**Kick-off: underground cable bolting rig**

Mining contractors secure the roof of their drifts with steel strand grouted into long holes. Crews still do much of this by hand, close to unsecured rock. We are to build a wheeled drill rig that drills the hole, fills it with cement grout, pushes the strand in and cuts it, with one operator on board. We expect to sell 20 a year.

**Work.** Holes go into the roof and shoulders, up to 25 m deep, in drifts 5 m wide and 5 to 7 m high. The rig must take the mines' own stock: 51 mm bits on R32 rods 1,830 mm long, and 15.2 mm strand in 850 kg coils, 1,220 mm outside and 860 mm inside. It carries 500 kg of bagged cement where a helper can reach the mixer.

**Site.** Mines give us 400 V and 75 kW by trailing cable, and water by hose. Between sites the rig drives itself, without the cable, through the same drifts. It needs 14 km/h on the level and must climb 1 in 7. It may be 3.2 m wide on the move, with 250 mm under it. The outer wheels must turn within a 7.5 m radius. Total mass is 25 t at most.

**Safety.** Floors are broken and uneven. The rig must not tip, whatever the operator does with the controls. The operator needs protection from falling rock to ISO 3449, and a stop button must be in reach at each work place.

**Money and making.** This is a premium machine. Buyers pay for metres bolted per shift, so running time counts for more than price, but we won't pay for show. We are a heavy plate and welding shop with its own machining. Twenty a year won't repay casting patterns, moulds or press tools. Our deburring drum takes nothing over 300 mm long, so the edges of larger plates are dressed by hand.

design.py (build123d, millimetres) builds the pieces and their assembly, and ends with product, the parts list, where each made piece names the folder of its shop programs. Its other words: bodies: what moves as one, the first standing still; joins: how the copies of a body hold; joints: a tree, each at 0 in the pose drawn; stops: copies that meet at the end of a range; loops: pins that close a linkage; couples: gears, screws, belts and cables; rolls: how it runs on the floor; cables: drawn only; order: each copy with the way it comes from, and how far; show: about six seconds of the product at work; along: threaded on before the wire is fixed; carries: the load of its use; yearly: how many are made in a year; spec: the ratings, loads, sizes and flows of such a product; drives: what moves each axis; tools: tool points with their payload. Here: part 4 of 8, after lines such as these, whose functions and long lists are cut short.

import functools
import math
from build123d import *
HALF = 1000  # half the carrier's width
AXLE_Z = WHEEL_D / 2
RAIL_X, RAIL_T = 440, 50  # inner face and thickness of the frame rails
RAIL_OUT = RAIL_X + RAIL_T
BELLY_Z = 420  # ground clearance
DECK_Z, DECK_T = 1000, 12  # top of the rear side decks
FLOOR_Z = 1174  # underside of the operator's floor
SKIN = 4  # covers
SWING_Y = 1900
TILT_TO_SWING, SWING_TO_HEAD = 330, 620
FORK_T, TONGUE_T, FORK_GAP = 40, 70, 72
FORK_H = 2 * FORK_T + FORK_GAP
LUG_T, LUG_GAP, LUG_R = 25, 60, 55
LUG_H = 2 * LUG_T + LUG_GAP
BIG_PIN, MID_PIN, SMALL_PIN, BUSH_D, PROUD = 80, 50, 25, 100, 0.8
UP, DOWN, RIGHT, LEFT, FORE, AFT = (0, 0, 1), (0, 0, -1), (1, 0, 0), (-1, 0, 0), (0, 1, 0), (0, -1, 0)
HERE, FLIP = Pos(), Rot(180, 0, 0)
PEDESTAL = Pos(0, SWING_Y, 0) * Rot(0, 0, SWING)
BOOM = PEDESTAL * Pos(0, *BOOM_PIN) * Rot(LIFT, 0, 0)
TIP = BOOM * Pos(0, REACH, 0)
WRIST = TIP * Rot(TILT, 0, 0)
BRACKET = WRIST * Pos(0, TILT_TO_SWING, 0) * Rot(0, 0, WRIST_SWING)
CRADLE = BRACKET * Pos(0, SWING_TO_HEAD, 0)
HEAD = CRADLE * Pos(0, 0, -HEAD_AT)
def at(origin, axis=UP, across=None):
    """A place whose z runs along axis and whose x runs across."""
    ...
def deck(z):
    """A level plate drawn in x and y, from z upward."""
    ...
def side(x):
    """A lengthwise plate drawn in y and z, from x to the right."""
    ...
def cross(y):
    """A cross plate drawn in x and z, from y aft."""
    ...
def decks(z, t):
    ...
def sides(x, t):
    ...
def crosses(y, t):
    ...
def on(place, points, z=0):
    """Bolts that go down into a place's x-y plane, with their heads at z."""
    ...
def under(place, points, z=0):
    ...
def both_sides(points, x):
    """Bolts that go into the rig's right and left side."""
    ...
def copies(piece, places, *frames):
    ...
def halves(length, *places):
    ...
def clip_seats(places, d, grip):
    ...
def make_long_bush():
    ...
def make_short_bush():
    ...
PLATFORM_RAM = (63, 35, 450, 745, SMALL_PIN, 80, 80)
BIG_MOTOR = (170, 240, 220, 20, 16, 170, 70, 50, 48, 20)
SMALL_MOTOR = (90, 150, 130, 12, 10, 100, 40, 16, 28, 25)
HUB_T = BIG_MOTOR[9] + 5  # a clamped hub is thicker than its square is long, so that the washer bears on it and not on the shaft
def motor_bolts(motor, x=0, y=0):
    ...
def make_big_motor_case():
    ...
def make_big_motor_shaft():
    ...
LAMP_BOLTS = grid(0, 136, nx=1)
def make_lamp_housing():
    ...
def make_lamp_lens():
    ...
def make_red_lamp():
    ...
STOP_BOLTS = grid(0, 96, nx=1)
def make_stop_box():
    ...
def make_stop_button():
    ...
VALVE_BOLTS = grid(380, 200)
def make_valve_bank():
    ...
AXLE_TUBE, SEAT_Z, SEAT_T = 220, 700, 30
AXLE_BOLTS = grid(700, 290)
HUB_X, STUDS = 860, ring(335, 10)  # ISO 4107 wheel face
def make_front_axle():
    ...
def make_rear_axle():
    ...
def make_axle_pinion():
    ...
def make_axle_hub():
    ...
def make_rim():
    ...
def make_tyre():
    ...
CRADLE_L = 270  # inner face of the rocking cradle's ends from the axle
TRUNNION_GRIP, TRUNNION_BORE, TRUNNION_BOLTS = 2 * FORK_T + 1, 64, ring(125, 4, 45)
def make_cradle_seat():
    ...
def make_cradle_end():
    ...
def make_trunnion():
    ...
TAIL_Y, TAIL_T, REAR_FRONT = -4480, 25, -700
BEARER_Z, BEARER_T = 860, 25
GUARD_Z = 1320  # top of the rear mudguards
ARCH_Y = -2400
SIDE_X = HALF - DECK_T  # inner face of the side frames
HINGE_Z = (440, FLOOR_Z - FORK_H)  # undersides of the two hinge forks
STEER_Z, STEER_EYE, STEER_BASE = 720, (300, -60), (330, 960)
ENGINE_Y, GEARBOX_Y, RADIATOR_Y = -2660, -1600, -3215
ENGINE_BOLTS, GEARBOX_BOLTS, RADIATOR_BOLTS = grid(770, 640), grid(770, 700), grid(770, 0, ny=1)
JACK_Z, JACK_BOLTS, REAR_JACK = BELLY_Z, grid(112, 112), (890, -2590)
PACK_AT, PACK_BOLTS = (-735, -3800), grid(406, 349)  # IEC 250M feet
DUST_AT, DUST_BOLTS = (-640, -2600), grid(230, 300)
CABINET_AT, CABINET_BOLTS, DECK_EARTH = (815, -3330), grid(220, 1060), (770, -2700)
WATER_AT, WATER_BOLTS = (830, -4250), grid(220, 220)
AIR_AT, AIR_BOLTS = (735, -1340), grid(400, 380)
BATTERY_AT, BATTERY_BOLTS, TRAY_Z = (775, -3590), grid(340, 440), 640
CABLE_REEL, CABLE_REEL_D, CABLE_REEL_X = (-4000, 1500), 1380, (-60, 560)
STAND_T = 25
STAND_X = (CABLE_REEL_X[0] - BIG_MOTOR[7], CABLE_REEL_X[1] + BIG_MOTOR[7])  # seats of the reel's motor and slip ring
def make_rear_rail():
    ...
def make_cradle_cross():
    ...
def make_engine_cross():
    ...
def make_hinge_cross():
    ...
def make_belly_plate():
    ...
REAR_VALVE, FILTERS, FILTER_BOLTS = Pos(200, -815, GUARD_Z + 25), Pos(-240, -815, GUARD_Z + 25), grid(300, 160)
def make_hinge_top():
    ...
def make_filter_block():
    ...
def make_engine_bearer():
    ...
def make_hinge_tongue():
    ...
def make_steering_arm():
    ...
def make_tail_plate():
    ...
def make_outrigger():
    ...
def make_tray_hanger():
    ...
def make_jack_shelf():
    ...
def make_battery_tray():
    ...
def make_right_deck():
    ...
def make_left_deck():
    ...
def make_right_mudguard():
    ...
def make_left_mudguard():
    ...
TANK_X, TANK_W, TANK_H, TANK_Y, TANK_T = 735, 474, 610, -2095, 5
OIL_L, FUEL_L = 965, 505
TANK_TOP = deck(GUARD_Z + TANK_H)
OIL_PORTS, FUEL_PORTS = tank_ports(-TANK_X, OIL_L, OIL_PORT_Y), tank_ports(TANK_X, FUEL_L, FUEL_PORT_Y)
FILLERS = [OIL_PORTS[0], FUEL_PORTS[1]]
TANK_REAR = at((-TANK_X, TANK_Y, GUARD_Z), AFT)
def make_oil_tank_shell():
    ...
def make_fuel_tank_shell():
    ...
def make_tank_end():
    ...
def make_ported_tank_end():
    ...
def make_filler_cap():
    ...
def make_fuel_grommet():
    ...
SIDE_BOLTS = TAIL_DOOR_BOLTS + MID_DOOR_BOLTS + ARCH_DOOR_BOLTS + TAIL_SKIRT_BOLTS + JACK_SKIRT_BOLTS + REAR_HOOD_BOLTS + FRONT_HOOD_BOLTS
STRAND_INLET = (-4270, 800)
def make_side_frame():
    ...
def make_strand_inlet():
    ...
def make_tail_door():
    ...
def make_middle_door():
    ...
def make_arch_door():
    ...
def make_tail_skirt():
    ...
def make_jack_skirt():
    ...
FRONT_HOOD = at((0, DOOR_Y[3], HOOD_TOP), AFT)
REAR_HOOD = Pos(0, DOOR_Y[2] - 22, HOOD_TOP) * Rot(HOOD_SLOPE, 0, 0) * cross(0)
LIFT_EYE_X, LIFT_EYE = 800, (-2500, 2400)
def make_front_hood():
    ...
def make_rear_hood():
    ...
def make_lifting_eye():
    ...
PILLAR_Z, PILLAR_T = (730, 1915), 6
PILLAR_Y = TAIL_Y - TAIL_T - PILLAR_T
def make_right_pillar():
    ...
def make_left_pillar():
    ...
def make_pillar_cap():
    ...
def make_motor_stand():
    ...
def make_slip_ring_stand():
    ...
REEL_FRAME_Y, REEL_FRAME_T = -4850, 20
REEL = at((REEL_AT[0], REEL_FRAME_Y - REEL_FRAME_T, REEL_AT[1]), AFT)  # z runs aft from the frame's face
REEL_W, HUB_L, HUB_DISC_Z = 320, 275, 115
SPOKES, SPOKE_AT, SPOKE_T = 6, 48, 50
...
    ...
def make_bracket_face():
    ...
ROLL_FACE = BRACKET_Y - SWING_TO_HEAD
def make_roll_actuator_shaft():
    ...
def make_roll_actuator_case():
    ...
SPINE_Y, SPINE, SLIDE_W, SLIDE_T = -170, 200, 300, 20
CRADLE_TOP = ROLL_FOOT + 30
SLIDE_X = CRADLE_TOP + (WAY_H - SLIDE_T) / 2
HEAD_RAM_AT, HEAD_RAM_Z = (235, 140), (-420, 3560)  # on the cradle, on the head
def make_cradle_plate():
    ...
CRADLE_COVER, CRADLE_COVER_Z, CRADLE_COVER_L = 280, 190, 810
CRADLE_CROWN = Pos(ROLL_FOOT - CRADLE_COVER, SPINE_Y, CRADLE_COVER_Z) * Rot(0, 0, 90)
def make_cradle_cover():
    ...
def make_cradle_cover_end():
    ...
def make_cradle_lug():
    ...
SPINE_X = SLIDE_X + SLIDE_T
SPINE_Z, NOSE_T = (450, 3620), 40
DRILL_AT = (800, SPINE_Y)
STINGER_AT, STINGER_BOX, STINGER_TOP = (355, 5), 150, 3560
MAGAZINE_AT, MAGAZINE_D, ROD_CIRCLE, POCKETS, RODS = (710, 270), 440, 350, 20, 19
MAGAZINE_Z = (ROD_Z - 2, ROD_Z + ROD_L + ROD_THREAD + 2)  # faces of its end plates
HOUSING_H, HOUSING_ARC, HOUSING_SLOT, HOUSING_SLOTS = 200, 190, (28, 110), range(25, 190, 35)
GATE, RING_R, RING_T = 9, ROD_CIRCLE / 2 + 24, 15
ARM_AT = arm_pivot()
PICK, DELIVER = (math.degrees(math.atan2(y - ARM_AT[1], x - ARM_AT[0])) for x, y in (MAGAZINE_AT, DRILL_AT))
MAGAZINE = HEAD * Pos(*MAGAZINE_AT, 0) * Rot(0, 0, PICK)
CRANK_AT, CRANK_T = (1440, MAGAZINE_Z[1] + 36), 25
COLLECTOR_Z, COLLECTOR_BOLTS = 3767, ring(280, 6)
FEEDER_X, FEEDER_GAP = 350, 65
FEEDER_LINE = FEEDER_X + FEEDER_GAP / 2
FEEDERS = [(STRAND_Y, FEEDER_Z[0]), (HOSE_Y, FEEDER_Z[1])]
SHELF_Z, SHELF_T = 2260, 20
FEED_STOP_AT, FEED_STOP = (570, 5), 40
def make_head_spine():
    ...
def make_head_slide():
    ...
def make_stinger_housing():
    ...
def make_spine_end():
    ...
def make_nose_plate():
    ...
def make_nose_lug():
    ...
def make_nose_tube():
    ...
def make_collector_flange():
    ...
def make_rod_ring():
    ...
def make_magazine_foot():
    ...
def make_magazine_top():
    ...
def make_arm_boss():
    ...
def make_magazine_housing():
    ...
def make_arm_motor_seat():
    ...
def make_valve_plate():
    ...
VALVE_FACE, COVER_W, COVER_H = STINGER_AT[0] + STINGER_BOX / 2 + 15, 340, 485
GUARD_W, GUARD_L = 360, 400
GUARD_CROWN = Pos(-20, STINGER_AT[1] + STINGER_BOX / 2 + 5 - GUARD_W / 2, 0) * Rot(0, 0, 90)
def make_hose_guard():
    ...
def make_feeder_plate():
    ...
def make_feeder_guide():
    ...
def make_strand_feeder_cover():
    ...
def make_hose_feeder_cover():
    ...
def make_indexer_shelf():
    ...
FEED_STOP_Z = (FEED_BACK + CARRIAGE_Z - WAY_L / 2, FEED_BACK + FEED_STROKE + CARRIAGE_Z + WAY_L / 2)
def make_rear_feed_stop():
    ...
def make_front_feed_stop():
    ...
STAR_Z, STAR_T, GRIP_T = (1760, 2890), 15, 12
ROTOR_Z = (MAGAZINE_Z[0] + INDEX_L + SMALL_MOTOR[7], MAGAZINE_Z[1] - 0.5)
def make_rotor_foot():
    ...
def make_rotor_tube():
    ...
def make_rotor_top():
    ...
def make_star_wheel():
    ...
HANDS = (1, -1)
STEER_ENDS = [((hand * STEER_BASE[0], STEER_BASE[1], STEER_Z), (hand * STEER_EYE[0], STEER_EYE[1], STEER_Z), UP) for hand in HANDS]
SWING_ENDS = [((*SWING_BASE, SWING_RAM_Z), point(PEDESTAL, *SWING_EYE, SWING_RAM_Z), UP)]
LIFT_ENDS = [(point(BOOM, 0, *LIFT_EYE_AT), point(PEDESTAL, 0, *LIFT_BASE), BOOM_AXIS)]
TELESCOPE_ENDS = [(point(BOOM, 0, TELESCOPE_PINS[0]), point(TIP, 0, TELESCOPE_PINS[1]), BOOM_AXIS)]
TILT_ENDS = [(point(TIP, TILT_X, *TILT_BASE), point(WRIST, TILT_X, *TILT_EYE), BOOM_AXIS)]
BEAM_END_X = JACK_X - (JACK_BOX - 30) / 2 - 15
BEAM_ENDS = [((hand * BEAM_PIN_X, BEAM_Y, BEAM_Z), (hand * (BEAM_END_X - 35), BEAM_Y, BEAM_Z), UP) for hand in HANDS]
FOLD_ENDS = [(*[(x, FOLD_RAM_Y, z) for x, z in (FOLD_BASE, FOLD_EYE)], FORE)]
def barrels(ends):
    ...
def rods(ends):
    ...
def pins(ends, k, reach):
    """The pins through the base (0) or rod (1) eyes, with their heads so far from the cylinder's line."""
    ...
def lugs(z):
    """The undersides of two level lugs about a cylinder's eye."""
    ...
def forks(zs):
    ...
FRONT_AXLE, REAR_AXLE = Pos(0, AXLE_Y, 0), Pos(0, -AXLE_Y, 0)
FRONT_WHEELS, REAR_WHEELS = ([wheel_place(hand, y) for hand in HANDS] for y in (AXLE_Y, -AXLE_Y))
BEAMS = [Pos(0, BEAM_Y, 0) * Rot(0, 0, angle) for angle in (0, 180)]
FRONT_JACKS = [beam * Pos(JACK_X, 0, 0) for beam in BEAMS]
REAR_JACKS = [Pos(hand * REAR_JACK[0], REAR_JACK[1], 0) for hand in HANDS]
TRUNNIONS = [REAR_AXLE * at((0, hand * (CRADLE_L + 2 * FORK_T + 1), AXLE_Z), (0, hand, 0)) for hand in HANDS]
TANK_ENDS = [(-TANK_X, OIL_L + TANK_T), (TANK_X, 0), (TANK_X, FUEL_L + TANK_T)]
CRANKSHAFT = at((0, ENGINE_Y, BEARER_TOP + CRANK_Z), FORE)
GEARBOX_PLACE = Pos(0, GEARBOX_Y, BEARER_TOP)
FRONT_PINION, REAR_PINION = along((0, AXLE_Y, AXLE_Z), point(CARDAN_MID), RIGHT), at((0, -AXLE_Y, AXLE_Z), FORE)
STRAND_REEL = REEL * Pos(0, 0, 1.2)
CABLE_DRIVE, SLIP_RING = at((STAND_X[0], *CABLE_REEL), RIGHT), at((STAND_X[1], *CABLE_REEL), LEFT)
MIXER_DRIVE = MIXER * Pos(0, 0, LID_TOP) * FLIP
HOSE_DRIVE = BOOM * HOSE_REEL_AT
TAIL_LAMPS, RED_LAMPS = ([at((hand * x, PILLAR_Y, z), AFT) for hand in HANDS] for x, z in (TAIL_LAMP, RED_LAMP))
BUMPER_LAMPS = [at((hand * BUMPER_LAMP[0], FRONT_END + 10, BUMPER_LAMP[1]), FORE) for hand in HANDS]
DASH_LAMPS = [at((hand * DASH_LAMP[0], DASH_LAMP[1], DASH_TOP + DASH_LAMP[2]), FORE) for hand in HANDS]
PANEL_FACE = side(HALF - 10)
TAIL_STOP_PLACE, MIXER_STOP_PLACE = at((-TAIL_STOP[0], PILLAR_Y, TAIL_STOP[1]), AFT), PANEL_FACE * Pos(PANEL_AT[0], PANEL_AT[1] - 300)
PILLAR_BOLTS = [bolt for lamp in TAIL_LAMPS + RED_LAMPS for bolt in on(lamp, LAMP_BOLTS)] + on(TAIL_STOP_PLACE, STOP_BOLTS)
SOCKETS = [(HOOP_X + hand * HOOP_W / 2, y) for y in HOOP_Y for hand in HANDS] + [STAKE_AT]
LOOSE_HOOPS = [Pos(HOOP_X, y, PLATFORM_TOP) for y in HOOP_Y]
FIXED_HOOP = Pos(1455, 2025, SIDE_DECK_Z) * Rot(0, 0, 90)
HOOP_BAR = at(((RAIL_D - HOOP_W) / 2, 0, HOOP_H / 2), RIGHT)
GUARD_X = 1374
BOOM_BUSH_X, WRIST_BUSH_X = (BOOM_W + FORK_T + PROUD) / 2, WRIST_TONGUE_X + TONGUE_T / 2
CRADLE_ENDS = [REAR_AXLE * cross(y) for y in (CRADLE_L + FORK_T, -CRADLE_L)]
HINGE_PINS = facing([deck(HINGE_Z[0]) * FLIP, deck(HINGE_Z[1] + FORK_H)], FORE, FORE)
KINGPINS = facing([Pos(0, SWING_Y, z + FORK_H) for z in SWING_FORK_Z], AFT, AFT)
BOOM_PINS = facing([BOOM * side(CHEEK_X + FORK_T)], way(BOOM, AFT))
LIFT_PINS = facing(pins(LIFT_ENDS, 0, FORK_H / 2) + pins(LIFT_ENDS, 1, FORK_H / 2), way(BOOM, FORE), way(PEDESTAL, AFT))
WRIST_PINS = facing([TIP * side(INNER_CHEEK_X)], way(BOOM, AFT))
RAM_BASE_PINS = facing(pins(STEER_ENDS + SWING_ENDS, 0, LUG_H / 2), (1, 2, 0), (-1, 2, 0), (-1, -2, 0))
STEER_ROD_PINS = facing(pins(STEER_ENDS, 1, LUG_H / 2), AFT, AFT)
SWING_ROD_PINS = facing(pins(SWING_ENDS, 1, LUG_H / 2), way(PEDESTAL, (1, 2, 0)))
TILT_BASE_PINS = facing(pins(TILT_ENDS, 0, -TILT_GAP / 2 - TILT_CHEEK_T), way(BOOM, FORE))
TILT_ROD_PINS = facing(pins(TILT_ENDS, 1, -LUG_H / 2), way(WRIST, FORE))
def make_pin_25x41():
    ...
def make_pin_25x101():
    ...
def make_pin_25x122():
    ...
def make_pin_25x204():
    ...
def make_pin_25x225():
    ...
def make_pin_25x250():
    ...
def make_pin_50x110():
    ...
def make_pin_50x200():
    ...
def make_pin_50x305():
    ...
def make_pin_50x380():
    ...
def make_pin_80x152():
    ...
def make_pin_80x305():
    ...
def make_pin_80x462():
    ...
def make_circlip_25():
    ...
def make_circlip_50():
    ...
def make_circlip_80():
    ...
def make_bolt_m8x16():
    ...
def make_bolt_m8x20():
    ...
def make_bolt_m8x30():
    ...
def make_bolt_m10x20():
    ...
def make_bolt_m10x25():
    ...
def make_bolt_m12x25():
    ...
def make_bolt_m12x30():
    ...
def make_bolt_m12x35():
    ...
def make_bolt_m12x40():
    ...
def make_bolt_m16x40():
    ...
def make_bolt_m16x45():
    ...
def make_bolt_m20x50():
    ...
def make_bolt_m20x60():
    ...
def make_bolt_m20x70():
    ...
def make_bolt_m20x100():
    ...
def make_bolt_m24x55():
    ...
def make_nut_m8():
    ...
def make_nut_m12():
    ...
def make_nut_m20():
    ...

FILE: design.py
if __name__ == "__main__":
    assembly = Compound(children=[
        # Front frame
        *copies(make_front_rail(), sides(RAIL_X, RAIL_T)),  # Front rail
        *copies(make_front_cross(), [cross(FRONT_REAR + FORK_T)]),  # Front cross
        *copies(make_axle_seat(), [FRONT_AXLE * deck(SEAT_Z)]),  # Axle seat
        *copies(make_boom_support(), [cross(TOWER_Y)]),  # Boom support
        *copies(make_swing_fork(), [Pos(0, SWING_Y, z) for z in forks(SWING_FORK_Z)]),  # Swing fork
        *copies(make_hinge_fork(), [deck(z) for z in forks(HINGE_Z)]),  # Hinge fork
        *copies(make_cylinder_lug(), [Pos(hand * STEER_BASE[0], STEER_BASE[1]) * place for z in lugs(STEER_Z) for hand, place in zip(HANDS, decks(z, LUG_T))]),  # Cylinder lug
        *copies(make_cylinder_lug(), [Pos(*SWING_BASE, z) * Rot(0, 0, 180) for z in lugs(SWING_RAM_Z)]),  # Cylinder lug
        *copies(make_front_belly(), [deck(BELLY_Z)]),  # Front belly
        *copies(make_beam_housing(), [at((-BEAM_HALF, BEAM_Y, BEAM_Z), RIGHT)]),  # Beam housing
        *copies(make_nose_cross(), [cross(2960)]),  # Nose cross
        *copies(make_nose_deck(), [deck(860)]),  # Nose deck
        *copies(make_bumper(), [side(-770)]),  # Bumper
        *copies(make_entry_step(), [cross(1100)]),  # Entry step
        *copies(make_side_deck(), [deck(SIDE_DECK_Z - DECK_T)]),  # Side deck
        *copies(make_side_beam(), [at((SIDE_DECK_X - 50, SIDE_DECK_Y[0], SIDE_DECK_Z - DECK_T - 50), FORE)]),  # Side beam
        *copies(make_deck_gusset(), [cross(1125), cross(2440)]),  # Deck gusset
        *copies(make_floor(), [deck(FLOOR_Z)]),  # Floor
        *copies(make_fold_post(), [cross(PLATFORM_Y[1] + 21)]),  # Fold post
        *copies(make_fold_lug(), [cross(PLATFORM_Y[0] + 41)]),  # Fold lug
        *copies(make_rear_side_guard(), [side(GUARD_X)]),  # Rear side guard
        *copies(make_front_side_guard(), [side(GUARD_X)]),  # Front side guard
        *copies(make_hoop(), [FIXED_HOOP]),  # Hoop
        *copies(make_hoop_bar(), [FIXED_HOOP * HOOP_BAR]),  # Hoop bar
        *copies(make_hand_rail(), [Pos(0, 2330, 0)]),  # Hand rail
        *copies(make_canopy_sleeve(), [Pos(hand * SLEEVE_AT[0], SLEEVE_AT[1], FLOOR_TOP) for hand in HANDS]),  # Canopy sleeve
        *copies(make_dash_hood(), halves(DASH_Y[1] - DASH_Y[0], *[Pos(hand * DASH_X, 0, DASH_TOP) * cross(DASH_Y[1]) for hand in HANDS])),  # Dash hood
        *copies(make_dash_front(), [Pos(hand * DASH_X, 0, 0) * cross(DASH_Y[1] + 8) for hand in HANDS]),  # Dash front
        *copies(make_lamp_stalk(), [Pos(hand * DASH_LAMP[0], 0, DASH_TOP) * cross(DASH_LAMP[1]) for hand in HANDS]),  # Lamp stalk
        *copies(make_panel_stand(), [PANEL_FACE * Pos(0, 0, -10)]),  # Panel stand
        *copies(make_guide_box_side(), [side(RAIL_OUT)]),  # Guide box side
        *copies(make_strand_guide_box(), [side(RAIL_OUT + 6)]),  # Strand guide box
        *copies(make_guide_box_side(), [side(RAIL_OUT + 236)]),  # Guide box side
        *copies(make_mixer_leg(), [side(-195), cross(-100)], MIXER),  # Mixer leg
        *copies(make_mixer_bottom(), [deck(MIXER_Z[0] - 10)], MIXER),  # Mixer bottom
        *copies(make_bearing_cover(), [deck(MIXER_Z[0] - 16)], MIXER),  # Bearing cover
        *copies(make_mixer_drum(), [deck(MIXER_Z[0])], MIXER),  # Mixer drum
        *copies(make_mixer_shoulder(), [deck(MIXER_Z[1])], MIXER),  # Mixer shoulder
        *copies(make_mixer_neck(), [deck(MIXER_Z[1] + 10)], MIXER),  # Mixer neck
        *copies(make_mixer_flange(), [deck(MIXER_Z[2] - DECK_T)], MIXER),  # Mixer flange
        # Front axle
        *copies(make_front_axle(), [Pos(0, 0, AXLE_Z) * Rot(0, 0, 180)], FRONT_AXLE),  # Front axle
        *copies(make_axle_pinion(), [FRONT_PINION]),  # Axle pinion
        *copies(make_axle_hub(), FRONT_WHEELS),  # Axle hub
        *copies(make_bolt_m24x55(), under(deck(SEAT_Z - 30), AXLE_BOLTS), FRONT_AXLE),  # Bolt M24x55
        # Cardan shaft, steering and swing cylinders
        *copies(make_front_cardan(), [FRONT_YOKE]),  # Front cardan
        *copies(make_cardan_cross(), [CARDAN_MID]),  # Cardan cross
        *copies(make_rear_cardan(), [REAR_YOKE]),  # Rear cardan
        *copies(make_steering_barrel(), barrels(STEER_ENDS + SWING_ENDS)),  # Steering barrel
        *copies(make_steering_rod(), rods(STEER_ENDS + SWING_ENDS)),  # Steering rod
        *copies(make_pin_50x110(), RAM_BASE_PINS),  # Pin 50x110
        *copies(make_circlip_50(), clip_seats(RAM_BASE_PINS, 50, 110)),  # Circlip 50
        # Front jacks
        *copies(make_beam_end(), [side(BEAM_END_X) * Pos(0, BEAM_Z)], *BEAMS),  # Beam end
        *copies(make_jack_beam(), [at((BEAM_END_X - BEAM_L, 0, BEAM_Z), RIGHT)], *BEAMS),  # Jack beam
        *copies(make_jack_housing(), [deck(JACK_Z + 20)], *FRONT_JACKS),  # Jack housing
        *copies(make_jack_seat(), [deck(JACK_Z)], *FRONT_JACKS),  # Jack seat
        *copies(make_jack_cap(), [deck(JACK_TOP)], *FRONT_JACKS),  # Jack cap
        *copies(make_jack_barrel(), [deck(JACK_Z)], *FRONT_JACKS),  # Jack barrel
        *copies(make_jack_rod(), [deck(FOOT_H - 20)], *FRONT_JACKS),  # Jack rod
        *copies(make_bolt_m16x45(), under(deck(JACK_Z - 25), JACK_BOLTS), *FRONT_JACKS),  # Bolt M16x45
        *copies(make_jack_foot(), [HERE], *FRONT_JACKS),  # Jack foot
        *copies(make_bolt_m20x50(), under(deck(15), [(0, 0)]), *FRONT_JACKS),  # Bolt M20x50
        *copies(make_beam_barrel(), barrels(BEAM_ENDS)),  # Beam barrel
        *copies(make_beam_rod(), rods(BEAM_ENDS)),  # Beam rod
        *copies(make_pin_25x225(), pins(BEAM_ENDS, 1, (BEAM_BOX - 25) / 2)),  # Pin 25x225
        *copies(make_circlip_25(), clip_seats(pins(BEAM_ENDS, 1, (BEAM_BOX - 25) / 2), 25, 225)),  # Circlip 25
        *copies(make_pin_25x250(), pins(BEAM_ENDS, 0, BEAM_BOX / 2)),  # Pin 25x250
        *copies(make_circlip_25(), clip_seats(pins(BEAM_ENDS, 0, BEAM_BOX / 2), 25, 250)),  # Circlip 25
        # Rear frame
        *copies(make_rear_rail(), sides(RAIL_X, RAIL_T)),  # Rear rail
        *copies(make_hinge_cross(), [cross(REAR_FRONT)]),  # Hinge cross
        *copies(make_cradle_cross(), [REAR_AXLE * cross(y) for y in (CRADLE_L + 2 * FORK_T + 1, -CRADLE_L - FORK_T - 1)]),  # Cradle cross
        *copies(make_engine_cross(), [cross(-3250)]),  # Engine cross
        *copies(make_belly_plate(), [deck(BELLY_Z)]),  # Belly plate
        *copies(make_engine_bearer(), decks(BEARER_Z, BEARER_T)),  # Engine bearer
        *copies(make_hinge_tongue(), [deck(z + FORK_T + 1) for z in HINGE_Z]),  # Hinge tongue
        *copies(make_steering_arm(), [place for z in lugs(STEER_Z) for place in decks(z, LUG_T)]),  # Steering arm
        *copies(make_hinge_top(), [deck(GUARD_Z)]),  # Hinge top
        *copies(make_tail_plate(), [cross(TAIL_Y)]),  # Tail plate
        *copies(make_motor_stand(), [side(STAND_X[0])]),  # Motor stand
        *copies(make_jack_shelf(), decks(JACK_Z, 20)),  # Jack shelf
        *copies(make_outrigger(), crosses(ARCH_Y, 20) + crosses(-2760, 20)),  # Outrigger
        *copies(make_tray_hanger(), crosses(-3280, 20) + crosses(-3880, 20)),  # Tray hanger
        *copies(make_battery_tray(), [deck(TRAY_Z)]),  # Battery tray
        *copies(make_right_deck(), [deck(DECK_Z - DECK_T)]),  # Right deck
        *copies(make_left_deck(), [deck(DECK_Z - DECK_T)]),  # Left deck
        *copies(make_slip_ring_stand(), [side(STAND_X[1] - STAND_T)]),  # Slip ring stand
        *copies(make_lifting_eye(), sides(LIFT_EYE_X, 20)),  # Lifting eye
        *copies(make_right_mudguard(), [side(RAIL_OUT)]),  # Right mudguard
        *copies(make_left_mudguard(), [side(-SIDE_X)]),  # Left mudguard
        *copies(make_oil_tank_shell(), halves(OIL_L, at((-TANK_X, TANK_Y + OIL_L, GUARD_Z + TANK_H), AFT))),  # Oil tank shell
        *copies(make_fuel_tank_shell(), halves(FUEL_L, at((TANK_X, TANK_Y + FUEL_L, GUARD_Z + TANK_H), AFT))),  # Fuel tank shell
        *copies(make_tank_end(), [at((x, TANK_Y + y, GUARD_Z), AFT) for x, y in TANK_ENDS]),  # Tank end
        *copies(make_ported_tank_end(), [TANK_REAR]),  # Ported tank end
        *copies(make_side_frame(), sides(SIDE_X, DECK_T)),  # Side frame
        *copies(make_strand_inlet(), [at((hand * HALF, *STRAND_INLET), (hand, 0, 0)) for hand in HANDS]),  # Strand inlet
        *copies(make_right_pillar(), [deck(PILLAR_Z[0])]),  # Right pillar
        *copies(make_left_pillar(), [deck(PILLAR_Z[0])]),  # Left pillar
        *copies(make_pillar_cap(), decks(PILLAR_Z[1], PILLAR_T)),  # Pillar cap
        *copies(make_corner_pole(), [Pos(POLE_TOPS[2])]),  # Corner pole
        *copies(make_tail_handle(), [Pos(hand * 900, PILLAR_Y, 745) for hand in HANDS]),  # Tail handle
        *copies(make_fairlead_plate(), [deck(FAIRLEAD_Z - DECK_T), deck(FAIRLEAD_Z + FAIRLEAD_H)]),  # Fairlead plate
        *copies(make_reel_arm(), sides(POST_X - 12.5, 25)),  # Reel arm
        *copies(make_reel_post(), [Pos(hand * POST_X, REEL_FRAME_Y + POST / 2, POST_Z0) for hand in HANDS]),  # Reel post
        *copies(make_reel_stay(), [at((hand * POST_X, REEL_FRAME_Y + POST, 1680), FORE) for hand in HANDS]),  # Reel stay
        *copies(make_reel_frame(), [cross(REEL_FRAME_Y)]),  # Reel frame
        *copies(make_spindle(), [REEL]),  # Spindle
        *copies(make_roller_stub(), on(REEL, ROLLERS)),  # Roller stub
        *copies(make_camera_hood(), halves(CAMERA_HOOD, CAMERA * Pos(0, CAMERA_HOOD / 2))),  # Camera hood
        *copies(make_right_pole(), [Pos(POLE_TOPS[0])]),  # Right pole
        *copies(make_left_pole(), [Pos(POLE_TOPS[1])]),  # Left pole
        *copies(make_long_bush(), [deck(z + FORK_H / 2) for z in HINGE_Z]),  # Long bush
        # Rear axle in its rocking cradle
        *copies(make_cradle_seat(), [deck(SEAT_Z)], REAR_AXLE),  # Cradle seat
        *copies(make_cradle_end(), CRADLE_ENDS),  # Cradle end
        *copies(make_short_bush(), [at((0, hand * (CRADLE_L + (FORK_T + PROUD) / 2), AXLE_Z), FORE) for hand in HANDS], REAR_AXLE),  # Short bush
        *copies(make_rear_axle(), [Pos(0, 0, AXLE_Z)], REAR_AXLE),  # Rear axle
        *copies(make_axle_pinion(), [REAR_PINION]),  # Axle pinion
        *copies(make_axle_hub(), REAR_WHEELS),  # Axle hub
        *copies(make_bolt_m24x55(), under(deck(SEAT_Z - 30), AXLE_BOLTS), REAR_AXLE),  # Bolt M24x55
        *copies(make_trunnion(), TRUNNIONS),  # Trunnion
        *copies(make_bolt_m12x40(), [bolt for trunnion in TRUNNIONS for bolt in on(trunnion, TRUNNION_BOLTS, 15)]),  # Bolt M12x40
        # Drive line and power
        *copies(make_axle_shaft(), [REAR_PINION * deck(SPLINE_AT)]),  # Axle shaft
        *copies(make_gearbox(), [GEARBOX_PLACE]),  # Gearbox
        *copies(make_gearbox_input(), [GEARBOX_PLACE]),  # Gearbox input
        *copies(make_gearbox_front_output(), [GEARBOX_PLACE]),  # Gearbox front output
        *copies(make_gearbox_rear_output(), [GEARBOX_PLACE]),  # Gearbox rear output
        *copies(make_bolt_m16x45(), on(GEARBOX_PLACE, GEARBOX_BOLTS, 20)),  # Bolt M16x45
        *copies(make_diesel_engine(), [Pos(0, ENGINE_Y, BEARER_TOP)]),  # Diesel engine
        *copies(make_crankshaft(), [CRANKSHAFT]),  # Crankshaft
        *copies(make_bolt_m16x45(), on(Pos(0, ENGINE_Y, BEARER_TOP), ENGINE_BOLTS, 20)),  # Bolt M16x45
        *copies(make_radiator(), [Pos(0, RADIATOR_Y, BEARER_TOP)]),  # Radiator
        *copies(make_bolt_m16x45(), on(Pos(0, RADIATOR_Y, BEARER_TOP), RADIATOR_BOLTS, 20)),  # Bolt M16x45
        *copies(make_jack_barrel(), [deck(JACK_Z)], *REAR_JACKS),  # Jack barrel
        *copies(make_jack_rod(), [deck(FOOT_H - 20)], *REAR_JACKS),  # Jack rod
        *copies(make_bolt_m16x45(), under(deck(JACK_Z - 25), JACK_BOLTS), *REAR_JACKS),  # Bolt M16x45
        *copies(make_jack_foot(), [HERE], *REAR_JACKS),  # Jack foot
        *copies(make_bolt_m20x50(), under(deck(15), [(0, 0)]), *REAR_JACKS),  # Bolt M20x50
        *copies(make_power_pack(), [Pos(*PACK_AT, DECK_Z)]),  # Power pack
        *copies(make_bolt_m20x60(), on(Pos(*PACK_AT, DECK_Z), PACK_BOLTS, 25)),  # Bolt M20x60
        *copies(make_nut_m20(), under(Pos(*PACK_AT, DECK_Z - DECK_T), PACK_BOLTS)),  # Nut M20
        *copies(make_dust_collector(), [Pos(*DUST_AT, DECK_Z)]),  # Dust collector
        *copies(make_bolt_m12x25(), on(Pos(*DUST_AT, DECK_Z), DUST_BOLTS, 12)),  # Bolt M12x25
        *copies(make_compressor(), [Pos(*AIR_AT, GUARD_Z)]),  # Compressor
        *copies(make_bolt_m12x35(), on(Pos(*AIR_AT, GUARD_Z), AIR_BOLTS, 15)),  # Bolt M12x35
        *copies(make_nut_m12(), under(Pos(*AIR_AT, GUARD_Z - 8), AIR_BOLTS)),  # Nut M12
        *copies(make_battery_box(), [Pos(*BATTERY_AT, TRAY_Z + DECK_T)]),  # Battery box
        *copies(make_bolt_m12x30(), under(Pos(*BATTERY_AT, TRAY_Z), BATTERY_BOLTS)),  # Bolt M12x30
        *copies(make_valve_bank(), [REAR_VALVE]),  # Valve bank
        *copies(make_filter_block(), [FILTERS]),  # Filter block
        *copies(make_bolt_m12x30(), on(REAR_VALVE, VALVE_BOLTS, 15) + on(FILTERS, FILTER_BOLTS, 15)),  # Bolt M12x30
        *copies(make_filler_cap(), on(TANK_TOP, FILLERS + OIL_PORTS[1:])),  # Filler cap
        *copies(make_fuel_grommet(), on(TANK_TOP, FUEL_PORTS[:1])),  # Fuel grommet
        # Trailing cable reel
        *copies(make_cable_flange(), [side(CABLE_REEL_X[0]) * Pos(*CABLE_REEL)]),  # Cable flange
        *copies(make_cable_core(), [side(CABLE_REEL_X[0] + 20) * Pos(*CABLE_REEL)]),  # Cable core
        *copies(make_cable_flange(), [side(CABLE_REEL_X[1] - 20) * Pos(*CABLE_REEL)]),  # Cable flange
        *copies(make_trailing_cable(), [side(CABLE_REEL_X[0] + 20) * Pos(*CABLE_REEL)]),  # Trailing cable
        *copies(make_big_motor_case(), [CABLE_DRIVE]),  # Big motor case
        *copies(make_big_motor_shaft(), [CABLE_DRIVE]),  # Big motor shaft
        *copies(make_slip_ring_case(), [SLIP_RING]),  # Slip ring case
        *copies(make_slip_ring_shaft(), [SLIP_RING]),  # Slip ring shaft
        *copies(make_bolt_m16x45(), under(CABLE_DRIVE, motor_bolts(BIG_MOTOR), -20) + under(SLIP_RING, motor_bolts(BIG_MOTOR), -20)),  # Bolt M16x45
        *copies(make_water_pump(), [Pos(*WATER_AT, DECK_Z)]),  # Water pump
        *copies(make_bolt_m12x30(), on(Pos(*WATER_AT, DECK_Z), WATER_BOLTS, 15)),  # Bolt M12x30
        # Switch cabinet
        *copies(make_cabinet_base(), [HERE], CABINET),  # Cabinet base
        *copies(make_cabinet_back(), [side(-CABINET_W / 2)], CABINET),  # Cabinet back
        *copies(make_cabinet_shell(), [side(CABINET_T - CABINET_W / 2)], CABINET),  # Cabinet shell
        *copies(make_cabinet_front(), [side(CABINET_W / 2 - CABINET_T)], CABINET),  # Cabinet front
        *copies(make_cable_grommet(), [at((0, hand * CABINET_L / 2, z), (0, hand, 0)) for hand in HANDS for _, z in GLANDS], CABINET),  # Cable grommet
        *copies(make_starter(), [Pos(*STARTER_AT)], CABINET_BACK),  # Starter
        *copies(make_charger(), [Pos(*CHARGER_AT)], CABINET_BACK),  # Charger
        *copies(make_controller(), [Pos(*CONTROLLER_AT)], CABINET_BACK),  # Controller
        *copies(make_bolt_m8x16(), on(Pos(*STARTER_AT), STARTER_BOLTS, 6) + on(Pos(*CHARGER_AT), CHARGER_BOLTS, 6) + on(Pos(*CONTROLLER_AT), CONTROLLER_BOLTS, 6), CABINET_BACK),  # Bolt M8x16
        *copies(make_standoff(), on(Pos(*BOARD_AT), BOARD_BOLTS), CABINET_BACK),  # Standoff
        *copies(make_stop_relay_board(), [Pos(*BOARD_AT, STANDOFF)], CABINET_BACK),  # Stop relay board
        *copies(make_screw_m4x8(), on(Pos(*BOARD_AT), BOARD_BOLTS, STANDOFF + 1.6), CABINET_BACK),  # Screw M4x8
        *copies(make_earth_lock_washer(), [Pos(*EARTH_AT)], CABINET_BACK),  # Earth lock washer
        *copies(make_earth_lug(), BACK_LUGS),  # Earth lug
        *copies(make_earth_stud(), [CABINET_BACK * Pos(*EARTH_AT, WASHER_T + len(BACK_LUGS) * RING_LUG_T)]),  # Earth stud
        *copies(make_door_gasket(), [side(CABINET_W / 2)], CABINET),  # Door gasket
        *copies(make_cabinet_door(), [side(DOOR_X)], CABINET),  # Cabinet door
        *copies(make_earth_stud(), on(side(DOOR_X), [EARTH_AT], 3), CABINET),  # Earth stud
        *copies(make_earth_lock_washer(), [DOOR_EARTH]),  # Earth lock washer
        *copies(make_earth_lug(), [DOOR_LUG]),  # Earth lug
        *copies(make_nut_m8(), [DOOR_LUG * Pos(0, 0, RING_LUG_T)]),  # Nut M8
        *copies(make_bolt_m8x16(), on(side(DOOR_X), CABINET_DOOR_BOLTS, 3), CABINET),  # Bolt M8x16
        *copies(make_bolt_m12x25(), on(HERE, CABINET_BOLTS, 10), CABINET),  # Bolt M12x25
        *copies(make_earth_lock_washer(), [Pos(*DECK_EARTH, DECK_Z)]),  # Earth lock washer
        *copies(make_earth_lug(), [DECK_LUG]),  # Earth lug
        *copies(make_earth_stud(), [DECK_LUG * Pos(0, 0, RING_LUG_T)]),  # Earth stud
        # Strand reel
        *copies(make_reel_hub(), [HERE], STRAND_REEL),  # Reel hub
        *copies(make_reel_back(), [deck(25)], STRAND_REEL),  # Reel back
        *copies(make_reel_rim(), [deck(35)], STRAND_REEL),  # Reel rim
        *copies(make_hub_disc(), [deck(HUB_DISC_Z)], STRAND_REEL),  # Hub disc
        *copies(make_coil_arm(), [radial(SPOKE_AT + 30 + 360 / SPOKES * k, SPOKE_T) for k in range(SPOKES)], STRAND_REEL),  # Coil arm
        *copies(make_long_bush(), [deck(TONGUE_T / 2), deck(HUB_L - TONGUE_T / 2)], STRAND_REEL),  # Long bush
        *copies(make_strand_coil(), [HERE], STRAND_REEL),  # Strand coil
        *copies(make_clamp_disc(), [deck(HUB_DISC_Z + 20)], STRAND_REEL),  # Clamp disc

        *copies(make_reel_spoke(), [radial(SPOKE_AT + 360 / SPOKES * k, SPOKE_T) for k in range(SPOKES)], STRAND_REEL),  # Reel spoke
        *copies(make_reel_ring(), [deck(REEL_W - 10)], STRAND_REEL),  # Reel ring
        *copies(make_reel_rim(), [deck(REEL_W - 70)], STRAND_REEL),  # Reel rim
        *copies(make_bolt_m12x35(), on(HERE, REEL_BOLTS, HUB_DISC_Z + 35), STRAND_REEL),  # Bolt M12x35
        *copies(make_spindle_cap(), [deck(HUB_L + 2.4)], REEL),  # Spindle cap
        *copies(make_bolt_m20x50(), [deck(HUB_L + 17.4)], REEL),  # Bolt M20x50
        *copies(make_guard_roller(), on(HERE, ROLLERS, 0.5), REEL),  # Guard roller
        *copies(make_roller_washer(), on(HERE, ROLLERS, ROLLER_L + 1), REEL),  # Roller washer
        *copies(make_bolt_m12x25(), on(HERE, ROLLERS, ROLLER_L + 6), REEL),  # Bolt M12x25
        *copies(make_camera(), [CAMERA]),  # Camera
        *copies(make_bolt_m8x30(), under(CAMERA, CAMERA_BOLTS, -REEL_FRAME_T)),  # Bolt M8x30
        *copies(make_pole_cap(), [Pos(top) for top in POLE_TOPS]),  # Pole cap
        *copies(make_fairlead_roller(), on(HERE, FAIRLEAD_ROLLERS, FAIRLEAD_Z + 0.5)),  # Fairlead roller
        *copies(make_pin_25x204(), on(HERE, FAIRLEAD_ROLLERS, FAIRLEAD_Z + FAIRLEAD_H + DECK_T)),  # Pin 25x204
        *copies(make_circlip_25(), clip_seats(on(HERE, FAIRLEAD_ROLLERS, FAIRLEAD_Z + FAIRLEAD_H + DECK_T), 25, 204)),  # Circlip 25
        # Covers and tail lamps
        *copies(make_lamp_housing(), TAIL_LAMPS),  # Lamp housing
        *copies(make_lamp_lens(), TAIL_LAMPS),  # Lamp lens
        *copies(make_red_lamp(), RED_LAMPS),  # Red lamp
        *copies(make_stop_box(), [TAIL_STOP_PLACE]),  # Stop box
        *copies(make_stop_button(), [TAIL_STOP_PLACE]),  # Stop button
        *copies(make_bolt_m8x20(), [bolt * deck(6) for bolt in PILLAR_BOLTS]),  # Bolt M8x20
        *copies(make_nut_m8(), [bolt * deck(-PILLAR_T) * FLIP for bolt in PILLAR_BOLTS]),  # Nut M8
        *copies(make_rear_hood(), [REAR_HOOD]),  # Rear hood
        *copies(make_front_hood(), [FRONT_HOOD]),  # Front hood
        *copies(make_tail_door(), sides(HALF, SKIN)),  # Tail door
        *copies(make_middle_door(), sides(HALF, SKIN)),  # Middle door
        *copies(make_arch_door(), sides(HALF, SKIN)),  # Arch door
        *copies(make_tail_skirt(), sides(HALF, SKIN)),  # Tail skirt
        *copies(make_jack_skirt(), sides(HALF, SKIN)),  # Jack skirt
        *copies(make_bolt_m8x16(), both_sides(SIDE_BOLTS, HALF + SKIN)),  # Bolt M8x16
        # Frame hinge
        *copies(make_pin_80x152(), HINGE_PINS),  # Pin 80x152
        *copies(make_circlip_80(), clip_seats(HINGE_PINS, 80, 152)),  # Circlip 80
        *copies(make_pin_50x110(), STEER_ROD_PINS),  # Pin 50x110
        *copies(make_circlip_50(), clip_seats(STEER_ROD_PINS, 50, 110)),  # Circlip 50
        # Wheels
        *copies(make_rim(), [HERE], *FRONT_WHEELS, *REAR_WHEELS),  # Rim
        *copies(make_tyre(), [HERE], *FRONT_WHEELS, *REAR_WHEELS),  # Tyre
        *copies(make_nut_m20(), on(HERE, STUDS, 14), *FRONT_WHEELS, *REAR_WHEELS),  # Nut M20
        # Mixer and grout pump
        *copies(make_grout_pump(), [Pos(*PUMP_AT, SIDE_DECK_Z)]),  # Grout pump
        *copies(make_inlet_gasket(), [MIXER * Pos(*OUTLET_AT, INLET_Z)]),  # Inlet gasket
        *copies(make_bolt_m12x25(), on(Pos(*PUMP_AT, SIDE_DECK_Z), PUMP_BOLTS, 12)),  # Bolt M12x25
        *copies(make_lid_flange(), [deck(MIXER_Z[2])], MIXER),  # Lid flange
        *copies(make_lid_band(), [deck(MIXER_Z[2] + 6)], MIXER),  # Lid band
        *copies(make_lid_top(), [deck(LID_TOP - 20)], MIXER),  # Lid top
        *copies(make_big_motor_case(), [HERE], MIXER_DRIVE),  # Big motor case
        *copies(make_big_motor_shaft(), [HERE], MIXER_DRIVE),  # Big motor shaft
        *copies(make_bolt_m16x40(), under(HERE, motor_bolts(BIG_MOTOR), -20), MIXER_DRIVE),  # Bolt M16x40
        *copies(make_paddle(), [cross(7.5)], MIXER),  # Paddle
        *copies(make_paddle_hub(), [deck(PADDLE_TOP - HUB_T)], MIXER),  # Paddle hub
        *copies(make_paddle_foot(), [deck(MIXER_Z[0] + 0.2)], MIXER),  # Paddle foot
        *copies(make_shaft_washer(), [deck(BIG_MOTOR[7] + HUB_T)], MIXER_DRIVE),  # Shaft washer
        *copies(make_bolt_m16x40(), [deck(BIG_MOTOR[7] + HUB_T + SHAFT_WASHER_T)], MIXER_DRIVE),  # Bolt M16x40
        *copies(make_bolt_m10x20(), on(HERE, LID_BOLTS, MIXER_Z[2] + 6), MIXER),  # Bolt M10x20
        # Bag platform
        *copies(make_platform_end(), [cross(PLATFORM_Y[0] + 20)]),  # Platform end
        *copies(make_platform_beam(), [at((x, PLATFORM_Y[0] + 20, PLATFORM_TOP - GRATING_T - 50), FORE) for x in (PLATFORM_X[0] + 35, 1900, PLATFORM_X[1] - 35)]),  # Platform beam
        *copies(make_platform_grating(), [deck(PLATFORM_TOP - GRATING_T)]),  # Platform grating
        *copies(make_platform_end(), [cross(PLATFORM_Y[1])]),  # Platform end
        *copies(make_fold_boss(), [cross(PLATFORM_Y[1] + 20) * Pos(*FOLD_EYE)]),  # Fold boss
        *copies(make_socket(), on(HERE, SOCKETS, PLATFORM_TOP)),  # Socket
        *copies(make_platform_step(), [Pos(PLATFORM_X[1] - 35, 350, PLATFORM_TOP - GRATING_T - 100)]),  # Platform step
        *copies(make_pin_25x41(), [cross(PLATFORM_Y[0]) * Pos(*FOLD_AT)]),  # Pin 25x41
        *copies(make_circlip_25(), clip_seats([cross(PLATFORM_Y[0]) * Pos(*FOLD_AT)], 25, 41)),  # Circlip 25
        *copies(make_pin_25x41(), [at((FOLD_AT[0], PLATFORM_Y[1] + 21, FOLD_AT[1]), FORE)]),  # Pin 25x41
        *copies(make_circlip_25(), clip_seats([at((FOLD_AT[0], PLATFORM_Y[1] + 21, FOLD_AT[1]), FORE)], 25, 41)),  # Circlip 25
        *copies(make_platform_barrel(), barrels(FOLD_ENDS)),  # Platform barrel
        *copies(make_platform_rod(), rods(FOLD_ENDS)),  # Platform rod
        *copies(make_pin_25x101(), pins(FOLD_ENDS, 0, PLATFORM_RAM[5] / 2 + 0.5)),  # Pin 25x101
        *copies(make_circlip_25(), clip_seats(pins(FOLD_ENDS, 0, PLATFORM_RAM[5] / 2 + 0.5), 25, 101)),  # Circlip 25
        *copies(make_pin_25x122(), pins(FOLD_ENDS, 1, PLATFORM_RAM[5] / 2 + 0.5)),  # Pin 25x122
        *copies(make_circlip_25(), clip_seats(pins(FOLD_ENDS, 1, PLATFORM_RAM[5] / 2 + 0.5), 25, 122)),  # Circlip 25
        *copies(make_hoop(), [HERE], *LOOSE_HOOPS),  # Hoop
        *copies(make_hoop_bar(), [HOOP_BAR], *LOOSE_HOOPS),  # Hoop bar
        *copies(make_stake(), [Pos(*STAKE_AT, PLATFORM_TOP)]),  # Stake
        *copies(make_stake_cap(), [Pos(*STAKE_AT, PLATFORM_TOP + STAKE_L)]),  # Stake cap
        # Operator's station
        *copies(make_valve_bank(), [DASH_VALVE, Pos(-2 * DASH_X, 0, 0) * DASH_VALVE]),  # Valve bank
        *copies(make_bolt_m12x30(), on(DASH_VALVE, VALVE_BOLTS, 15) + on(Pos(-2 * DASH_X, 0, 0) * DASH_VALVE, VALVE_BOLTS, 15)),  # Bolt M12x30
        *copies(make_curtain(), [Pos(hand * DASH_X, 0, 0) * cross(DASH_Y[1] + 16) for hand in HANDS]),  # Curtain
        *copies(make_bolt_m8x16(), [bolt for hand in HANDS for bolt in under(Pos(hand * DASH_X, 0, 0) * cross(DASH_Y[1] + 16), CURTAIN_BOLTS)]),  # Bolt M8x16
        *copies(make_lamp_housing(), BUMPER_LAMPS + DASH_LAMPS),  # Lamp housing
        *copies(make_lamp_lens(), BUMPER_LAMPS + DASH_LAMPS),  # Lamp lens
        *copies(make_mixer_panel(), [PANEL_FACE * Pos(*PANEL_AT)]),  # Mixer panel
        *copies(make_stop_box(), [MIXER_STOP_PLACE]),  # Stop box
        *copies(make_stop_button(), [MIXER_STOP_PLACE]),  # Stop button
        *copies(make_bolt_m8x16(), [bolt for lamp in BUMPER_LAMPS + DASH_LAMPS for bolt in on(lamp, LAMP_BOLTS, 6)]),  # Bolt M8x16
        *copies(make_bolt_m8x16(), on(PANEL_FACE * Pos(*PANEL_AT), PANEL_BOLTS, 6) + on(MIXER_STOP_PLACE, STOP_BOLTS, 6)),  # Bolt M8x16
        # Pedestal and boom
        *copies(make_pedestal_tongue(), [deck(TONGUE_Z[0])], PEDESTAL),  # Pedestal tongue
        *copies(make_pedestal_back(), [cross(BACK_Y + BACK_T)], PEDESTAL),  # Pedestal back
        *copies(make_pedestal_tongue(), [deck(TONGUE_Z[1])], PEDESTAL),  # Pedestal tongue
        *copies(make_pedestal_lug(), sides(FORK_GAP / 2, FORK_T), PEDESTAL),  # Pedestal lug
        *copies(make_pedestal_cheek(), sides(CHEEK_X, FORK_T), PEDESTAL),  # Pedestal cheek
        *copies(make_swing_lever(), [deck(z) for z in lugs(SWING_RAM_Z)], PEDESTAL),  # Swing lever
        *copies(make_long_bush(), [deck(z + TONGUE_T / 2) for z in TONGUE_Z], PEDESTAL),  # Long bush
        *copies(make_pin_80x152(), KINGPINS),  # Pin 80x152
        *copies(make_circlip_80(), clip_seats(KINGPINS, 80, 152)),  # Circlip 80
        *copies(make_pin_50x110(), SWING_ROD_PINS),  # Pin 50x110
        *copies(make_circlip_50(), clip_seats(SWING_ROD_PINS, 50, 110)),  # Circlip 50
        *copies(make_outer_boom(), [at((0, OUTER_Y[0], 0), FORE)], BOOM),  # Outer boom
        *copies(make_boom_cheek(), sides(BOOM_W / 2, FORK_T), BOOM),  # Boom cheek
        *copies(make_lift_saddle(), [deck(-BOOM_H / 2 - SADDLE_T)], BOOM),  # Lift saddle
        *copies(make_boom_band(), [deck(BOOM_H / 2), deck(-BOOM_H / 2 - BAND_T)], BOOM),  # Boom band
        *copies(make_lift_lug(), sides(FORK_GAP / 2, FORK_T), BOOM),  # Lift lug
        *copies(make_hose_reel_stand(), [side(BOOM_W / 2)], BOOM),  # Hose reel stand
        *copies(make_short_bush(), [side(hand * BOOM_BUSH_X) for hand in HANDS], BOOM),  # Short bush
        *copies(make_inner_boom(), [at((0, INNER_END - INNER_L, 0), FORE)], TIP),  # Inner boom
        *copies(make_tip_cheek(), sides(INNER_W / 2, INNER_CHEEK_T), TIP),  # Tip cheek
        *copies(make_tilt_block(), [side(-INNER_CHEEK_X - TILT_BLOCK)], TIP),  # Tilt block
        *copies(make_tilt_bracket(), [side(TILT_X + TILT_GAP / 2)], TIP),  # Tilt bracket
        *copies(make_tilt_cross(), [side(TILT_X - TILT_GAP / 2) * Pos(*TILT_CROSS)], TIP),  # Tilt cross
        *copies(make_tilt_bracket(), [side(TILT_X - TILT_GAP / 2 - TILT_CHEEK_T)], TIP),  # Tilt bracket
        *copies(make_rear_pad(), REAR_PADS, TIP),  # Rear pad
        *copies(make_screw_m10x25(), [screw for pad in REAR_PADS for screw in on(pad, PAD_BOLTS, PAD_T)], TIP),  # Screw M10x25
        *copies(make_front_pad(), [pad * Pos(0, 0, -PAD_T) for pad in FRONT_PADS], BOOM),  # Front pad
        *copies(make_bolt_m10x25(), [bolt for pad in FRONT_PADS for bolt in on(pad, PAD_BOLTS, BOOM_WALL)], BOOM),  # Bolt M10x25
        *copies(make_telescope_barrel(), barrels(TELESCOPE_ENDS)),  # Telescope barrel
        *copies(make_telescope_rod(), rods(TELESCOPE_ENDS)),  # Telescope rod
        *copies(make_pin_50x380(), pins(TELESCOPE_ENDS, 0, BOOM_W / 2 + FORK_T)),  # Pin 50x380
        *copies(make_circlip_50(), clip_seats(pins(TELESCOPE_ENDS, 0, BOOM_W / 2 + FORK_T), 50, 380)),  # Circlip 50
        *copies(make_pin_50x305(), pins(TELESCOPE_ENDS, 1, INNER_CHEEK_X)),  # Pin 50x305
        *copies(make_circlip_50(), clip_seats(pins(TELESCOPE_ENDS, 1, INNER_CHEEK_X), 50, 305)),  # Circlip 50
        *copies(make_pin_80x462(), BOOM_PINS),  # Pin 80x462
        *copies(make_circlip_80(), clip_seats(BOOM_PINS, 80, 462)),  # Circlip 80
        *copies(make_lift_barrel(), barrels(LIFT_ENDS)),  # Lift barrel
        *copies(make_lift_rod(), rods(LIFT_ENDS)),  # Lift rod
        *copies(make_pin_80x152(), LIFT_PINS),  # Pin 80x152
        *copies(make_circlip_80(), clip_seats(LIFT_PINS, 80, 152)),  # Circlip 80
        # Grout hose reel
        *copies(make_big_motor_case(), [HERE], HOSE_DRIVE),  # Big motor case
        *copies(make_big_motor_shaft(), [HERE], HOSE_DRIVE),  # Big motor shaft
        *copies(make_bolt_m16x40(), under(HERE, motor_bolts(BIG_MOTOR), -20), HOSE_DRIVE),  # Bolt M16x40
        *copies(make_hose_flange(), [deck(BIG_MOTOR[7] - 5)], HOSE_DRIVE),  # Hose flange
        *copies(make_hose_reel_hub(), [deck(BIG_MOTOR[7])], HOSE_DRIVE),  # Hose reel hub
        *copies(make_hose_core(), [deck(BIG_MOTOR[7])], HOSE_DRIVE),  # Hose core
        *copies(make_hose_flange(), [deck(BIG_MOTOR[7] + HOSE_REEL_W)], HOSE_DRIVE),  # Hose flange
        *copies(make_swivel_seat(), [deck(SWIVEL_Z - DECK_T)], HOSE_DRIVE),  # Swivel seat
        *copies(make_grout_hose(), [deck(BIG_MOTOR[7])], HOSE_DRIVE),  # Grout hose
        *copies(make_shaft_washer(), [deck(BIG_MOTOR[7] + HUB_T)], HOSE_DRIVE),  # Shaft washer
        *copies(make_bolt_m16x40(), [deck(BIG_MOTOR[7] + HUB_T + SHAFT_WASHER_T)], HOSE_DRIVE),  # Bolt M16x40
        *copies(make_grout_swivel(), [deck(SWIVEL_Z)], HOSE_DRIVE),  # Grout swivel
        *copies(make_bolt_m8x20(), on(deck(SWIVEL_Z), SWIVEL_BOLTS, 10), HOSE_DRIVE),  # Bolt M8x20
        # Wrist
        *copies(make_wrist_plate(), [cross(WRIST_FACE)], WRIST),  # Wrist plate
        *copies(make_wrist_tongue(), sides(WRIST_TONGUE_X, TONGUE_T), WRIST),  # Wrist tongue
        *copies(make_wrist_ear(), [side(TILT_X + LUG_GAP / 2), side(TILT_X - LUG_H / 2)], WRIST),  # Wrist ear
        *copies(make_long_bush(), [side(hand * WRIST_BUSH_X) for hand in HANDS], WRIST),  # Long bush
        *copies(make_swing_actuator_case(), [Pos(0, TILT_TO_SWING, 0)], WRIST),  # Swing actuator case
        *copies(make_swing_actuator_shaft(), [HERE], BRACKET),  # Swing actuator shaft
        *copies(make_bolt_m20x100(), on(cross(WRIST_FACE), WRIST_BOLTS, WRIST_T), WRIST),  # Bolt M20x100
        *copies(make_pin_80x305(), WRIST_PINS),  # Pin 80x305
        *copies(make_circlip_80(), clip_seats(WRIST_PINS, 80, 305)),  # Circlip 80
        *copies(make_tilt_barrel(), barrels(TILT_ENDS)),  # Tilt barrel
        *copies(make_tilt_rod(), rods(TILT_ENDS)),  # Tilt rod
        *copies(make_pin_50x200(), TILT_BASE_PINS),  # Pin 50x200
        *copies(make_circlip_50(), clip_seats(TILT_BASE_PINS, 50, 200)),  # Circlip 50
        *copies(make_pin_50x110(), TILT_ROD_PINS),  # Pin 50x110
        *copies(make_circlip_50(), clip_seats(TILT_ROD_PINS, 50, 110)),  # Circlip 50
        *copies(make_bracket_face(), [cross(BRACKET_Y)], BRACKET),  # Bracket face
        *copies(make_bracket_arm(), [deck(SWING_H), deck(-SWING_H - BRACKET_T)], BRACKET),  # Bracket arm
        *copies(make_roll_actuator_shaft(), [HERE], CRADLE),  # Roll actuator shaft
        *copies(make_roll_actuator_case(), [HERE], CRADLE),  # Roll actuator case
        *copies(make_bolt_m20x70(), on(cross(ROLL_FACE), ROLL_BOLTS, BRACKET_FACE_T), CRADLE),  # Bolt M20x70
        *copies(make_bolt_m20x50(), on(HERE, SWING_BOLTS, SWING_H + BRACKET_T) + under(HERE, SWING_BOLTS, -SWING_H - BRACKET_T), BRACKET),  # Bolt M20x50
        *copies(make_cradle_plate(), [side(ROLL_FOOT)], CRADLE),  # Cradle plate
        *copies(make_cradle_cover(), halves(CRADLE_COVER_L, CRADLE_CROWN), CRADLE),  # Cradle cover
        *copies(make_cradle_cover_end(), [CRADLE_CROWN * deck(CRADLE_COVER_L)], CRADLE),  # Cradle cover end
        *copies(make_cradle_lug(), [cross(HEAD_RAM_AT[1] + y) for y in (40, -20)], CRADLE),  # Cradle lug
        *copies(make_bolt_m20x60(), on(side(CRADLE_TOP), ROLL_FOOT_BOLTS), CRADLE),  # Bolt M20x60
        # Bolting head
        *copies(make_head_spine(), [Pos(SPINE_X + SPINE / 2, SPINE_Y, SPINE_Z[0])], HEAD),  # Head spine
        *copies(make_head_slide(), [side(SLIDE_X)], HEAD),  # Head slide
        *copies(make_stinger_housing(), [Pos(*STINGER_AT)], HEAD),  # Stinger housing
        *copies(make_spine_end(), [deck(SPINE_Z[0] - NOSE_T)], HEAD),  # Spine end
        *copies(make_nose_plate(), [deck(SPINE_Z[1])], HEAD),  # Nose plate
        *copies(make_nose_lug(), [cross(HEAD_RAM_AT[1] + y) for y in (40, -20)], HEAD),  # Nose lug
        *copies(make_nose_tube(), [Pos(*DRILL_AT, SPINE_Z[1] + NOSE_T)], HEAD),  # Nose tube
        *copies(make_collector_flange(), [Pos(*DRILL_AT, COLLECTOR_Z - DECK_T)], HEAD),  # Collector flange
        *copies(make_magazine_foot(), [deck(MAGAZINE_Z[0] - 20)], HEAD),  # Magazine foot
        *copies(make_magazine_top(), [deck(MAGAZINE_Z[1])], HEAD),  # Magazine top
        *copies(make_arm_boss(), [Pos(*ARM_AT, MAGAZINE_Z[1] + 20)], HEAD),  # Arm boss
        *copies(make_magazine_housing(), [Pos(*MAGAZINE_AT, z) * Rot(0, 0, PICK + GATE) for z in (MAGAZINE_Z[0], MAGAZINE_Z[1] - HOUSING_H)], HEAD),  # Magazine housing
        *copies(make_rod_ring(), [Pos(*MAGAZINE_AT, z) * Rot(0, 0, PICK + GATE) for z in (MAGAZINE_Z[0], MAGAZINE_Z[1] - RING_T)], HEAD),  # Rod ring
        *copies(make_arm_motor_seat(), [deck(CRANK_AT[0] - SMALL_MOTOR[7])], HEAD),  # Arm motor seat
        *copies(make_valve_plate(), [side(VALVE_FACE - 15)], HEAD),  # Valve plate
        *copies(make_rear_feed_stop(), [Pos(*FEED_STOP_AT, SPINE_Z[0])], HEAD),  # Rear feed stop
        *copies(make_front_feed_stop(), [Pos(*FEED_STOP_AT, FEED_STOP_Z[1])], HEAD),  # Front feed stop
        *copies(make_hose_guard(), halves(GUARD_L, GUARD_CROWN), HEAD),  # Hose guard
        *copies(make_feeder_plate(), [side(FEEDER_X - 20)], HEAD),  # Feeder plate
        *copies(make_feeder_guide(), [Pos(FEEDER_LINE, y, z + rise) for y, z in FEEDERS for rise in (-100, 85)], HEAD),  # Feeder guide
        *copies(make_strand_feeder_cover(), [side(FEEDER_X + FEEDER_GAP) * Pos(*FEEDERS[0])], HEAD),  # Strand feeder cover
        *copies(make_hose_feeder_cover(), [side(FEEDER_X + FEEDER_GAP) * Pos(*FEEDERS[1])], HEAD),  # Hose feeder cover
        *copies(make_indexer_shelf(), [deck(SHELF_Z)], HEAD),  # Indexer shelf
        # Rod magazine
        *copies(make_rotor_tube(), [deck(ROTOR_Z[0] + 25)], MAGAZINE),  # Rotor tube
        *copies(make_star_wheel(), [deck(z) for z in STAR_Z], MAGAZINE),  # Star wheel
        *copies(make_rotor_foot(), [deck(ROTOR_Z[0])], MAGAZINE),  # Rotor foot
        *copies(make_rotor_top(), [deck(ROTOR_Z[1] - 20)], MAGAZINE),  # Rotor top
